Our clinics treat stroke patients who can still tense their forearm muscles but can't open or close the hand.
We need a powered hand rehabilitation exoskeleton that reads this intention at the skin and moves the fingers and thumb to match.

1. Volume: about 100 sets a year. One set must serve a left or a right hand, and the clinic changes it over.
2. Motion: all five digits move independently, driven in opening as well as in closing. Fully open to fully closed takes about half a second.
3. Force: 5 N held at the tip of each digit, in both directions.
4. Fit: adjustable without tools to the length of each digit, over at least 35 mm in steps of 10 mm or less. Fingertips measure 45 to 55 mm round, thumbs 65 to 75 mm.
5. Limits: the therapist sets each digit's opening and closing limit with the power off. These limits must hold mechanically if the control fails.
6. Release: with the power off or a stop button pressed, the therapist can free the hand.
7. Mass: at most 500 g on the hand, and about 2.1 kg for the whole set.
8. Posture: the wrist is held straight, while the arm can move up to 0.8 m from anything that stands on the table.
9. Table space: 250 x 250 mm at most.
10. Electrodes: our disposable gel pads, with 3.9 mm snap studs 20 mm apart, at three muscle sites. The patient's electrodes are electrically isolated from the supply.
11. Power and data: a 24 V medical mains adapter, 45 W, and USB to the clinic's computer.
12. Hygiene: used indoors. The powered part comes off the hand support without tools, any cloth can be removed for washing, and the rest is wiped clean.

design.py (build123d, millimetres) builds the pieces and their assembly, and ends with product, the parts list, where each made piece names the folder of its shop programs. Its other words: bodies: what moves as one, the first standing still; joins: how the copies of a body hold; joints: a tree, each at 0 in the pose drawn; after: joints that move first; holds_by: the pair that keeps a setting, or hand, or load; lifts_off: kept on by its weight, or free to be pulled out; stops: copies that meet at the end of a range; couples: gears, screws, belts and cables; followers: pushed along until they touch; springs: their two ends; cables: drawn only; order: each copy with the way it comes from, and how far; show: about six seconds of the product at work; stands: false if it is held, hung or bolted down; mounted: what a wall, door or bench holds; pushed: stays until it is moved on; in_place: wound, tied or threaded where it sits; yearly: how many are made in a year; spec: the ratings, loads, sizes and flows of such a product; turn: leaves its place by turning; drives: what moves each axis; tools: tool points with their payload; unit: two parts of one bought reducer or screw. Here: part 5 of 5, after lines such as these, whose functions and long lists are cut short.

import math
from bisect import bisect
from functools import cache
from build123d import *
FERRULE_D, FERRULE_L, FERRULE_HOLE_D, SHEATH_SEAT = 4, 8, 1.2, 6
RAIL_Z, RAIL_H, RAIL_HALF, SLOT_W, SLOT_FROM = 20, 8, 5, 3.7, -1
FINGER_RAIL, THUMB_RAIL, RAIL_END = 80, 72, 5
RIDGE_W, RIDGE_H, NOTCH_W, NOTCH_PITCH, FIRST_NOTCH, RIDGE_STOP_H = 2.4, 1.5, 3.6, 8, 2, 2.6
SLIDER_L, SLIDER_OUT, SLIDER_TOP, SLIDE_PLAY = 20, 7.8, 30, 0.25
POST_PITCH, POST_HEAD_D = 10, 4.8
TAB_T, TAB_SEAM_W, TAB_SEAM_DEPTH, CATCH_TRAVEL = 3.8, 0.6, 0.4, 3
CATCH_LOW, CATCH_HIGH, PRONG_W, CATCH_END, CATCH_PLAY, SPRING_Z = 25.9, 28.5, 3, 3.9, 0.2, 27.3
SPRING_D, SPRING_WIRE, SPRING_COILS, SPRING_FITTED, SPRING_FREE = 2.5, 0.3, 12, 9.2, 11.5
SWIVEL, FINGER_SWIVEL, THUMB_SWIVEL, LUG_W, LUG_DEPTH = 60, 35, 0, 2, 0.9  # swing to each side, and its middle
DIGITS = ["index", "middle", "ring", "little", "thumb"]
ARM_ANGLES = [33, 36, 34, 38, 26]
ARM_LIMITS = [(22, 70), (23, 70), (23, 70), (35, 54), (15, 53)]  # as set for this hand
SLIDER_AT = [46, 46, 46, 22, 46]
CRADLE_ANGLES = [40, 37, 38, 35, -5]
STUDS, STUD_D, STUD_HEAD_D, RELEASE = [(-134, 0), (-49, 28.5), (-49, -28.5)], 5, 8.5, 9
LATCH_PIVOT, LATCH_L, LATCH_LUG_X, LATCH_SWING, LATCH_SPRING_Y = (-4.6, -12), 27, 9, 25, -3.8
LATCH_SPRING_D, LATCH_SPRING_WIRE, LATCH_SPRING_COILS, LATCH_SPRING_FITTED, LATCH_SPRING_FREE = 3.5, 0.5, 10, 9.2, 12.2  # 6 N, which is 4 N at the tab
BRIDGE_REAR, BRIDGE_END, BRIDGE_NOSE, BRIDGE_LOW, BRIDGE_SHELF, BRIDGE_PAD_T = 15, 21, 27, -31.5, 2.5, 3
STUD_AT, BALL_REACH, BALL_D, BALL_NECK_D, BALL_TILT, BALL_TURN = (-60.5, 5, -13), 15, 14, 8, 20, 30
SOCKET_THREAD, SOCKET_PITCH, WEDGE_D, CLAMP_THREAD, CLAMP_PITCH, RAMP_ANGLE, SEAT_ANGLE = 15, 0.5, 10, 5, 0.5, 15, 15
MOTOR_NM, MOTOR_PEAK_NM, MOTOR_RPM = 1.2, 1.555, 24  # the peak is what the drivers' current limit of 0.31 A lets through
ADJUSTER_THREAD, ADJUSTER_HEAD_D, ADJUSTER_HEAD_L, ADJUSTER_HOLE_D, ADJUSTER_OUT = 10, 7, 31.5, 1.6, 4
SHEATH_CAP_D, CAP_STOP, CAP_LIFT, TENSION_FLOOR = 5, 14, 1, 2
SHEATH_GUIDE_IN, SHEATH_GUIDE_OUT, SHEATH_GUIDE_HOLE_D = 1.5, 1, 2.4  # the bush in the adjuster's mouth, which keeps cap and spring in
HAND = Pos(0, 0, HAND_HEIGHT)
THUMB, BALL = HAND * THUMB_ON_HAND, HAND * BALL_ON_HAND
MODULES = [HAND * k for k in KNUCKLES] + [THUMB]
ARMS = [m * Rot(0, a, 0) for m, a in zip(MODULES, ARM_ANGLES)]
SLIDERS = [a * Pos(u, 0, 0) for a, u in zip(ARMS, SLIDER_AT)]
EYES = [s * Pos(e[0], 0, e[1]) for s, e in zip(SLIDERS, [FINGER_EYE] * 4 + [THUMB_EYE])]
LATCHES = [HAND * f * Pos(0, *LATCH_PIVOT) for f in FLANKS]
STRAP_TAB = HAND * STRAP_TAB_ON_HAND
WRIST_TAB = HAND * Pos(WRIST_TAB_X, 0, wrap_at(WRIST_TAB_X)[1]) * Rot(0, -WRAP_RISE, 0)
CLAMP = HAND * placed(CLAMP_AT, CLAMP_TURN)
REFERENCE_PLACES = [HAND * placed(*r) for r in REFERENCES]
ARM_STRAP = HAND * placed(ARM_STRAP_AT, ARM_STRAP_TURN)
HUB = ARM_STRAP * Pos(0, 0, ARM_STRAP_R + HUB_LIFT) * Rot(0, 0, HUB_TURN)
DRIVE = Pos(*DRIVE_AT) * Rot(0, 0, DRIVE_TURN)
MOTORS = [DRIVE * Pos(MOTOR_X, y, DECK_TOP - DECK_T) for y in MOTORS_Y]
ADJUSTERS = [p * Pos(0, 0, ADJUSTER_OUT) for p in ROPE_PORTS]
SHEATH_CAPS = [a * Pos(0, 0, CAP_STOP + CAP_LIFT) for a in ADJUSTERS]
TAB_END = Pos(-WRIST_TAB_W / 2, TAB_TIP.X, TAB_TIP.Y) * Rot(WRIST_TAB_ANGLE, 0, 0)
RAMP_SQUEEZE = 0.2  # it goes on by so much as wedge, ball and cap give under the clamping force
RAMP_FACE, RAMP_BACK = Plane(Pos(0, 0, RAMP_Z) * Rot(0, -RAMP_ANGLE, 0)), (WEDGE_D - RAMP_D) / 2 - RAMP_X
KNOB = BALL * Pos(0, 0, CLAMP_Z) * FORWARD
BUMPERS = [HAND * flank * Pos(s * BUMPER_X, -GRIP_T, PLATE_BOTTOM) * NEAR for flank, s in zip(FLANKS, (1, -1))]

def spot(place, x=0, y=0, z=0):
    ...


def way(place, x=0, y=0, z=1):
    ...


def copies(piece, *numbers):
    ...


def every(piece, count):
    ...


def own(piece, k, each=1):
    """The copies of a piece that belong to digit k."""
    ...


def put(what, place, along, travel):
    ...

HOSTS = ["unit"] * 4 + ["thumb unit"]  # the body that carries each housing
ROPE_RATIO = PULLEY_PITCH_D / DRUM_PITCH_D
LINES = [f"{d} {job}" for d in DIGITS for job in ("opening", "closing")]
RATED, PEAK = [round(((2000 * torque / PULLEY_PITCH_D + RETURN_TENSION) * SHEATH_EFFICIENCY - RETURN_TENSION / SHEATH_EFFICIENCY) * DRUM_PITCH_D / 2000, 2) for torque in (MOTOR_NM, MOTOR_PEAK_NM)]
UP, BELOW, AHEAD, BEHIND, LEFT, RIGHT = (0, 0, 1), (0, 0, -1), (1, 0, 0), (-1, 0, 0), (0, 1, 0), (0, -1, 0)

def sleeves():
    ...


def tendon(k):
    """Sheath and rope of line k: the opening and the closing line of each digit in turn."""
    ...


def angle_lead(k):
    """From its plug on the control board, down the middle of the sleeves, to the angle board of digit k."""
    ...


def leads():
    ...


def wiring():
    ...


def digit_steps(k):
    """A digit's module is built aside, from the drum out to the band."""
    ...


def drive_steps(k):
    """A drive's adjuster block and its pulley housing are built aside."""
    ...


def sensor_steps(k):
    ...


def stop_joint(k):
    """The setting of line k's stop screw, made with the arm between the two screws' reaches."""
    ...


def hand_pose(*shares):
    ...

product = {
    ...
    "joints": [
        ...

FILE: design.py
        {"name": "ramp", "type": "slide", "on": "unit", "moves": "ramp", "at": spot(KNOB), "axis": way(KNOB), "range": [-RAMP_SQUEEZE, RAMP_BACK]},
        {"name": "wedge", "type": "slide", "on": "unit", "moves": "wedge", "at": spot(BALL), "axis": way(BALL), "range": [round(x * math.tan(math.radians(RAMP_ANGLE)), 2) for x in (-RAMP_BACK, RAMP_SQUEEZE)]},
        {"name": "thumb mount", "type": "ball", "on": "unit", "moves": "thumb unit", "at": spot(BALL), "axis": way(BALL),
         "range": {"tilt": [-BALL_TILT, BALL_TILT], "lean": [-BALL_TILT, BALL_TILT], "turn": [-BALL_TURN, BALL_TURN]}, "after": {"thumb clamp": 360}, "holds_by": ["Ball wedge-1", "Ball stud-1"]},
        *[joint for k, d in enumerate(DIGITS) for joint in (
            {"name": d, "type": "hinge", "on": HOSTS[k], "moves": f"{d} arm", "at": spot(MODULES[k]), "axis": way(MODULES[k], *LEFT), "range": [a - ARM_ANGLES[k] for a in ARM_LIMITS[k]]},
            {"name": f"{d} motor", "type": "hinge", "on": "frame", "moves": f"{d} pulley", "at": spot(MOTORS[k]), "axis": UP},
            {"name": f"{d} length", "type": "slide", "on": f"{d} arm", "moves": f"{d} slider", "at": spot(SLIDERS[k], z=RAIL_Z), "axis": way(ARMS[k], *AHEAD),
             "range": [FIRST_NOTCH + NOTCH_PITCH - NOTCH_W / 2 + SLIDER_L / 2 - SLIDER_AT[k], (FINGER_RAIL if k < 4 else THUMB_RAIL) - RAIL_END - POST_PITCH / 2 - SLIDER_AT[k]],
             "after": {f"{d} catch": CATCH_TRAVEL}, "holds_by": [*own("catch", k), *own("arm", k)]},
            {"name": f"{d} catch", "type": "slide", "on": f"{d} slider", "moves": f"{d} catch", "at": spot(SLIDERS[k], z=SPRING_Z), "axis": way(SLIDERS[k], *LEFT), "range": [0, CATCH_TRAVEL]},
            {"name": f"{d} tip", "type": "hinge", "on": f"{d} slider", "moves": f"{d} cradle", "at": spot(EYES[k]), "axis": way(EYES[k], *LEFT),
             "range": [(FINGER_SWIVEL if k < 4 else THUMB_SWIVEL) + a - CRADLE_ANGLES[k] for a in (-SWIVEL, SWIVEL)], "holds_by": "load"})],
        *[stop_joint(k) for k in range(10)],
        # The rope's tension holds each cap against its spring
        *[{"name": f"{line} cap", "type": "slide", "on": "frame", "moves": f"{line} cap", "at": spot(c), "axis": way(c), "range": [-CAP_LIFT, ADJUSTER_HEAD_L - SHEATH_GUIDE_IN - FERRULE_L - CAP_STOP - CAP_LIFT],
           "holds_by": "load"} for line, c in zip(LINES, SHEATH_CAPS)],
    ],
    "stops": [{"joint": f"{n} latch", "at": 0, "between": [f"Side latch-{k + 1}", "Hand plate-1"]} for k, n in enumerate(("near", "far"))] + [
        {"joint": d, "at": a - ARM_ANGLES[k], "between": [pin, stop]} for k, d in enumerate(DIGITS) for a, pin, stop in zip(ARM_LIMITS[k], own("Stop pin", k, 2), own("Stop screw", k, 2))],
    "followers": [{"joint": "ramp", "between": ["Clamp ramp-1", "Clamp screw-1"], "pushed": True}, {"joint": "wedge", "between": ["Ball wedge-1", "Clamp ramp-1"], "pushed": True}],
    "couples": [{"follows": f"{d} motor", "drive": d, "ratio": -1 / ROPE_RATIO, "cable": True} for k, d in enumerate(DIGITS)],
    "drives": [{"joint": d, "by": [*own("Gearmotor", k), *own("Gearmotor shaft", k)], "rated": RATED, "peak": PEAK, "speed": 6 * MOTOR_RPM * ROPE_RATIO, "brake": False} for k, d in enumerate(DIGITS)],
    "tools": [{"on": own("cradle", k)[0], "at": spot(EYES[k]), "payload_kg": 0.5} for k in range(5)],
    "springs": [
        *[{"copy": f"Catch spring-{k + 1}", "from": [f"{d} slider", spot(SLIDERS[k], z=SPRING_Z)], "to": [f"{d} catch", spot(SLIDERS[k], 0, -SPRING_FITTED, SPRING_Z)]} for k, d in enumerate(DIGITS)],
        *[{"copy": f"Latch spring-{k + 1}", "from": [f"{n} latch", spot(a, 0, LATCH_SPRING_Y, 0.5)], "to": ["frame", spot(a, 0, LATCH_SPRING_Y, 0.5 - LATCH_SPRING_FITTED)]} for k, (n, a) in enumerate(zip(("near", "far"), LATCHES))],
        *[{"copy": f"Tension spring-{k + 1}", "from": ["frame", spot(ADJUSTERS[k], z=TENSION_FLOOR)], "to": [f"{line} cap", spot(SHEATH_CAPS[k])]} for k, line in enumerate(LINES)],
    ],
    "cables": [*sleeves(), *[c for k in range(10) for c in tendon(k)], *[angle_lead(k) for k in range(5)], *leads(), *wiring()],
    "order": [
        # Drive unit
        {"put": ["Case tray-1"]},
        put(every("Case nut", 2), DRIVE, LEFT, 10), put(copies("Case nut", 3, 4), DRIVE, RIGHT, 10), put(every("Standoff", 4), DRIVE, BELOW, 12), put(every("Foot", 4), DRIVE, BELOW, 8),
        {"group": "deck", "steps": [
            {"put": ["Motor deck-1"]}, put(every("Deck nut", 4), DRIVE, UP, 10), put(every("Drive nut", 5), DRIVE, BELOW, 10),
            *[{"put": [*own("Gearmotor", k), *own("Gearmotor shaft", k)], "from": BELOW, "travel": 90} for k in range(5)],
            put(every("Motor screw", 15), DRIVE, UP, 15), put(every("Pulley", 5), DRIVE, UP, 20), put(every("Set screw", 5), DRIVE, BEHIND, 25)]},
        put(["Control board-1"], DRIVE, UP, 100), put(every("Board screw", 4), DRIVE, UP, 100),
        put(["@deck"], DRIVE, UP, 100), put(every("Deck screw", 4), DRIVE, BELOW, 10),
        put(["Sleeve gland-1", "Supply jack-1", "Power switch-1"], DRIVE, AHEAD, 25), put(["Sleeve gland nut-1", "Jack nut-1"], DRIVE, BEHIND, 15),
        # Hand unit
        *[step for k in range(5) for step in digit_steps(k)],
        {"group": "dorsal cover", "steps": [{"put": ["Dorsal cover-1"]}, put(every("Cover insert", 4), HAND, BELOW, 15)]},
        {"group": "hand unit", "steps": [
            {"put": ["Base-1"]}, put(["Mount insert-1"], HAND, RIGHT, 12), put(["Mount insert-2"], HAND, LEFT, 12), put(["Sheath comb-1"], HAND, UP, 25),
            *[put([f"Side bumper-{k + 1}"], b, UP, 10) for k, b in enumerate(BUMPERS)],
            *[put([f"@{d}"], HAND, UP, 130) for d in reversed(DIGITS[:4])], put(every("Housing screw", 8), HAND, BELOW, 12),
            put(["@dorsal cover"], HAND, UP, 50), put(every("Cover screw", 4), HAND, BELOW, 12)]},
        # Hand plate and support
        put(["Hand plate-1"], HAND, UP, 30), put(["Bridge insert-1"], HAND, RIGHT, 10), put(["Bridge insert-2"], HAND, LEFT, 10), put(every("Bridge rod", 2), HAND, AHEAD, 20), put(["Dorsal pad-1"], HAND, BELOW, 10),
        {"group": "stiffener", "steps": [{"put": ["Stiffener-1"]}, put(every("Stiffener insert", 4), HAND, UP, 10), put(["Liner-1"], HAND, BELOW, 10)]},
        {"group": "wrist tab", "steps": [{"put": ["Wrist tab-1"]}, put(["Tab hem-1"], WRIST_TAB * TAB_END, UP, 3)]},
        {"group": "support", "steps": [
            {"put": ["Wrist support-1"]}, put(["Near binding-1"], HAND, RIGHT, 10), put(["Far binding-1"], HAND, LEFT, 10), {"put": ["Palm strap-1"], "in_place": "wound"}, put(["@wrist tab"], WRIST_TAB, BELOW, 10),
            put(["Buckle-1"], STRAP_TAB, RIGHT, 10), {"put": ["Buckle loop-1"], "in_place": "threaded"}, {"put": ["Strap tab-1"], "in_place": "threaded"},
            {"put": ["@stiffener"], "path": [[0, 0, -4], [170, 0, 0]]}]},
        put(["@support"], HAND, BELOW, 30), put(every("Wrap screw", 4), HAND, UP, 15),
        {"group": "bridge", "steps": [{"put": ["Knuckle bridge-1"]}, put(["Bridge pad-1"], HAND, BELOW, 10)]},
        put(["@bridge"], HAND, AHEAD, 30), put(["Bridge screw-1"], HAND, RIGHT, 12), put(["Bridge screw-2"], HAND, LEFT, 12),
        {"put": ["@hand unit"], "path": [[RELEASE, 0, 0], [0, 0, 110]]},
        *[step for k, a in enumerate(LATCHES) for step in (
            put([f"Latch spring-{k + 1}"], a, UP, 14), put([f"Side latch-{k + 1}"], a, RIGHT, 15), put([f"Latch pin-{k + 1}"], a, BEHIND if k == 0 else AHEAD, 22))],
        # Thumb unit
        {"group": "thumb cover", "steps": [{"put": ["Thumb cover-1"]}, put(every("Thumb cover insert", 2), THUMB, BELOW, 15)]},
        {"group": "lock wheel", "steps": [{"put": ["Lock wheel-1"]}, put(["Wheel insert-1"], BALL, UP, 10)]},
        {"group": "clamp knob", "steps": [{"put": ["Clamp screw-1"]}, put(["Clamp knob-1"], KNOB, UP, 10)]},
        {"group": "ball mount", "steps": [
            {"put": ["Ball socket-1"]}, put(["@clamp knob"], KNOB, UP, 15), put(["Clamp ramp-1"], BALL, UP, 15), put(["Ball wedge-1"], BALL, UP, 15), put(["Ball stud-1"], BALL, UP, 15), put(["Socket cap-1"], BALL, UP, 35),
            put(["@lock wheel"], BALL, UP, 25), put(["Thumb bracket-1"], BALL, BELOW, 15), put(["Socket screw-1"], BALL, BELOW, 20)]},
        {"group": "thumb unit", "steps": [
            {"put": ["Thumb base-1"]}, put(["Stud insert-1"], THUMB, BEHIND, 16), put(["@thumb"], THUMB, UP, 80), put(own("Housing screw", 4, 2), THUMB, BELOW, 30),
            put(["@thumb cover"], THUMB, UP, 60), put(every("Thumb cover screw", 2), THUMB, BELOW, 25), put(["@ball mount"], THUMB, BEHIND, 20)]},
        put(["@thumb unit"], HAND, RIGHT, 40), put(["Hand screw-1"], HAND, RIGHT, 15),
        put(["Clamp bottom-1"], CLAMP, BELOW, 15), put(["Clamp top-1"], CLAMP, UP, 15), put(every("Sleeve clamp screw", 2), CLAMP, UP, 15),
        # With each pulley bare, the ropes' ends are threaded through sheaths, caps and adjusters, wound on, drawn tight and clamped; the housings go on over them, and the drive unit is closed
        *[step for k in range(5) for step in drive_steps(k)],
        *[put([f"@{d} adjuster block"], DRIVE, UP, 30) for d in DIGITS], put(every("Block screw", 10), DRIVE, UP, 30), put(every("Rope screw", 10), DRIVE, UP, 20),
        *[put([f"@{d} pulley housing"], DRIVE, UP, 30) for d in DIGITS], put(every("Pulley housing screw", 10), DRIVE, UP, 30),
        {"group": "case cover", "steps": [{"put": ["Case cover-1"]}, put(["Stop button-1"], DRIVE, UP, 35), put(["Hub socket-1", "Hub plug-1"], DRIVE, UP, 25),
                                          put(["Stop button nut-1", "Hub socket nut-1"], DRIVE, BELOW, 30)]},
        put(["@case cover"], DRIVE, UP, 110), put(every("Case screw", 2), DRIVE, RIGHT, 10), put(copies("Case screw", 3, 4), DRIVE, LEFT, 10), put(["Right thumb bracket-1"], DRIVE, UP, 20),
        # EMG set
        *[step for k in range(3) for step in sensor_steps(k)],
        *[put([f"{piece}-{k + 1}"], r, UP, 12) for k, r in enumerate(REFERENCE_PLACES) for piece in ("Reference electrode", "Reference snap")],
        {"group": "hub", "steps": [
            {"put": ["Hub shell-1"]}, *[put([b], HUB, BELOW, 12) for b in every("Lead boot", 5)], put(["Cable boot-1"], HUB, BELOW, 12),
            put(["Hub board-1"], HUB, BELOW, 12), put(["Hub floor-1"], HUB, BELOW, 10), put(every("Hub screw", 2), HUB, BELOW, 12)]},
        put(["Hub cradle-1"], HUB, UP, 20), {"put": ["Arm strap-1"], "in_place": "threaded"}, put(["Arm strap tab-1"], ARM_STRAP, RIGHT, 15), put(["@hub"], HUB, UP, 20),
    ],
    "show": [
        {"move": hand_pose(-1, -1, -1, -1, -1), "seconds": 1},  # open
        {"move": hand_pose(0.8, 0.8, 0.8, 0.9, 0.6), "seconds": 1.5},  # grasp
        {"move": hand_pose(-1, -1, -1, -1, -1), "seconds": 1.5},  # release
        {"move": hand_pose(0.7, -1, -1, -1, 0.8), "seconds": 1},  # pinch
        {"move": hand_pose(0, 0, 0, 0, 0), "seconds": 1},
    ],
    "stands": False,
    # The clamp hangs on the sleeves that it grips.
    # The patient's arm holds support, strap and electrodes; the drive unit stands on the table.
    "mounted": ["Wrist support-1", "Arm strap-1", *every("Electrode", 3), *every("Reference electrode", 2), *every("Foot", 4)],
    # Four fingers that are stiff at the middle joint lever on the bridge at the drives' rated torque.
    "spec": {"grams": 500 + 70 + 1500, "volts": 24, "watts": 45, "loads": [
        *[{"joint": d, "newton_metres": RATED} for d in ("index", "thumb")],
        {"on": "Knuckle bridge-1", "newtons": round(4000 * RATED / BRIDGE_END), "way": UP, "at": spot(HAND, BRIDGE_END, 0, BRIDGE_LOW)}]},
}
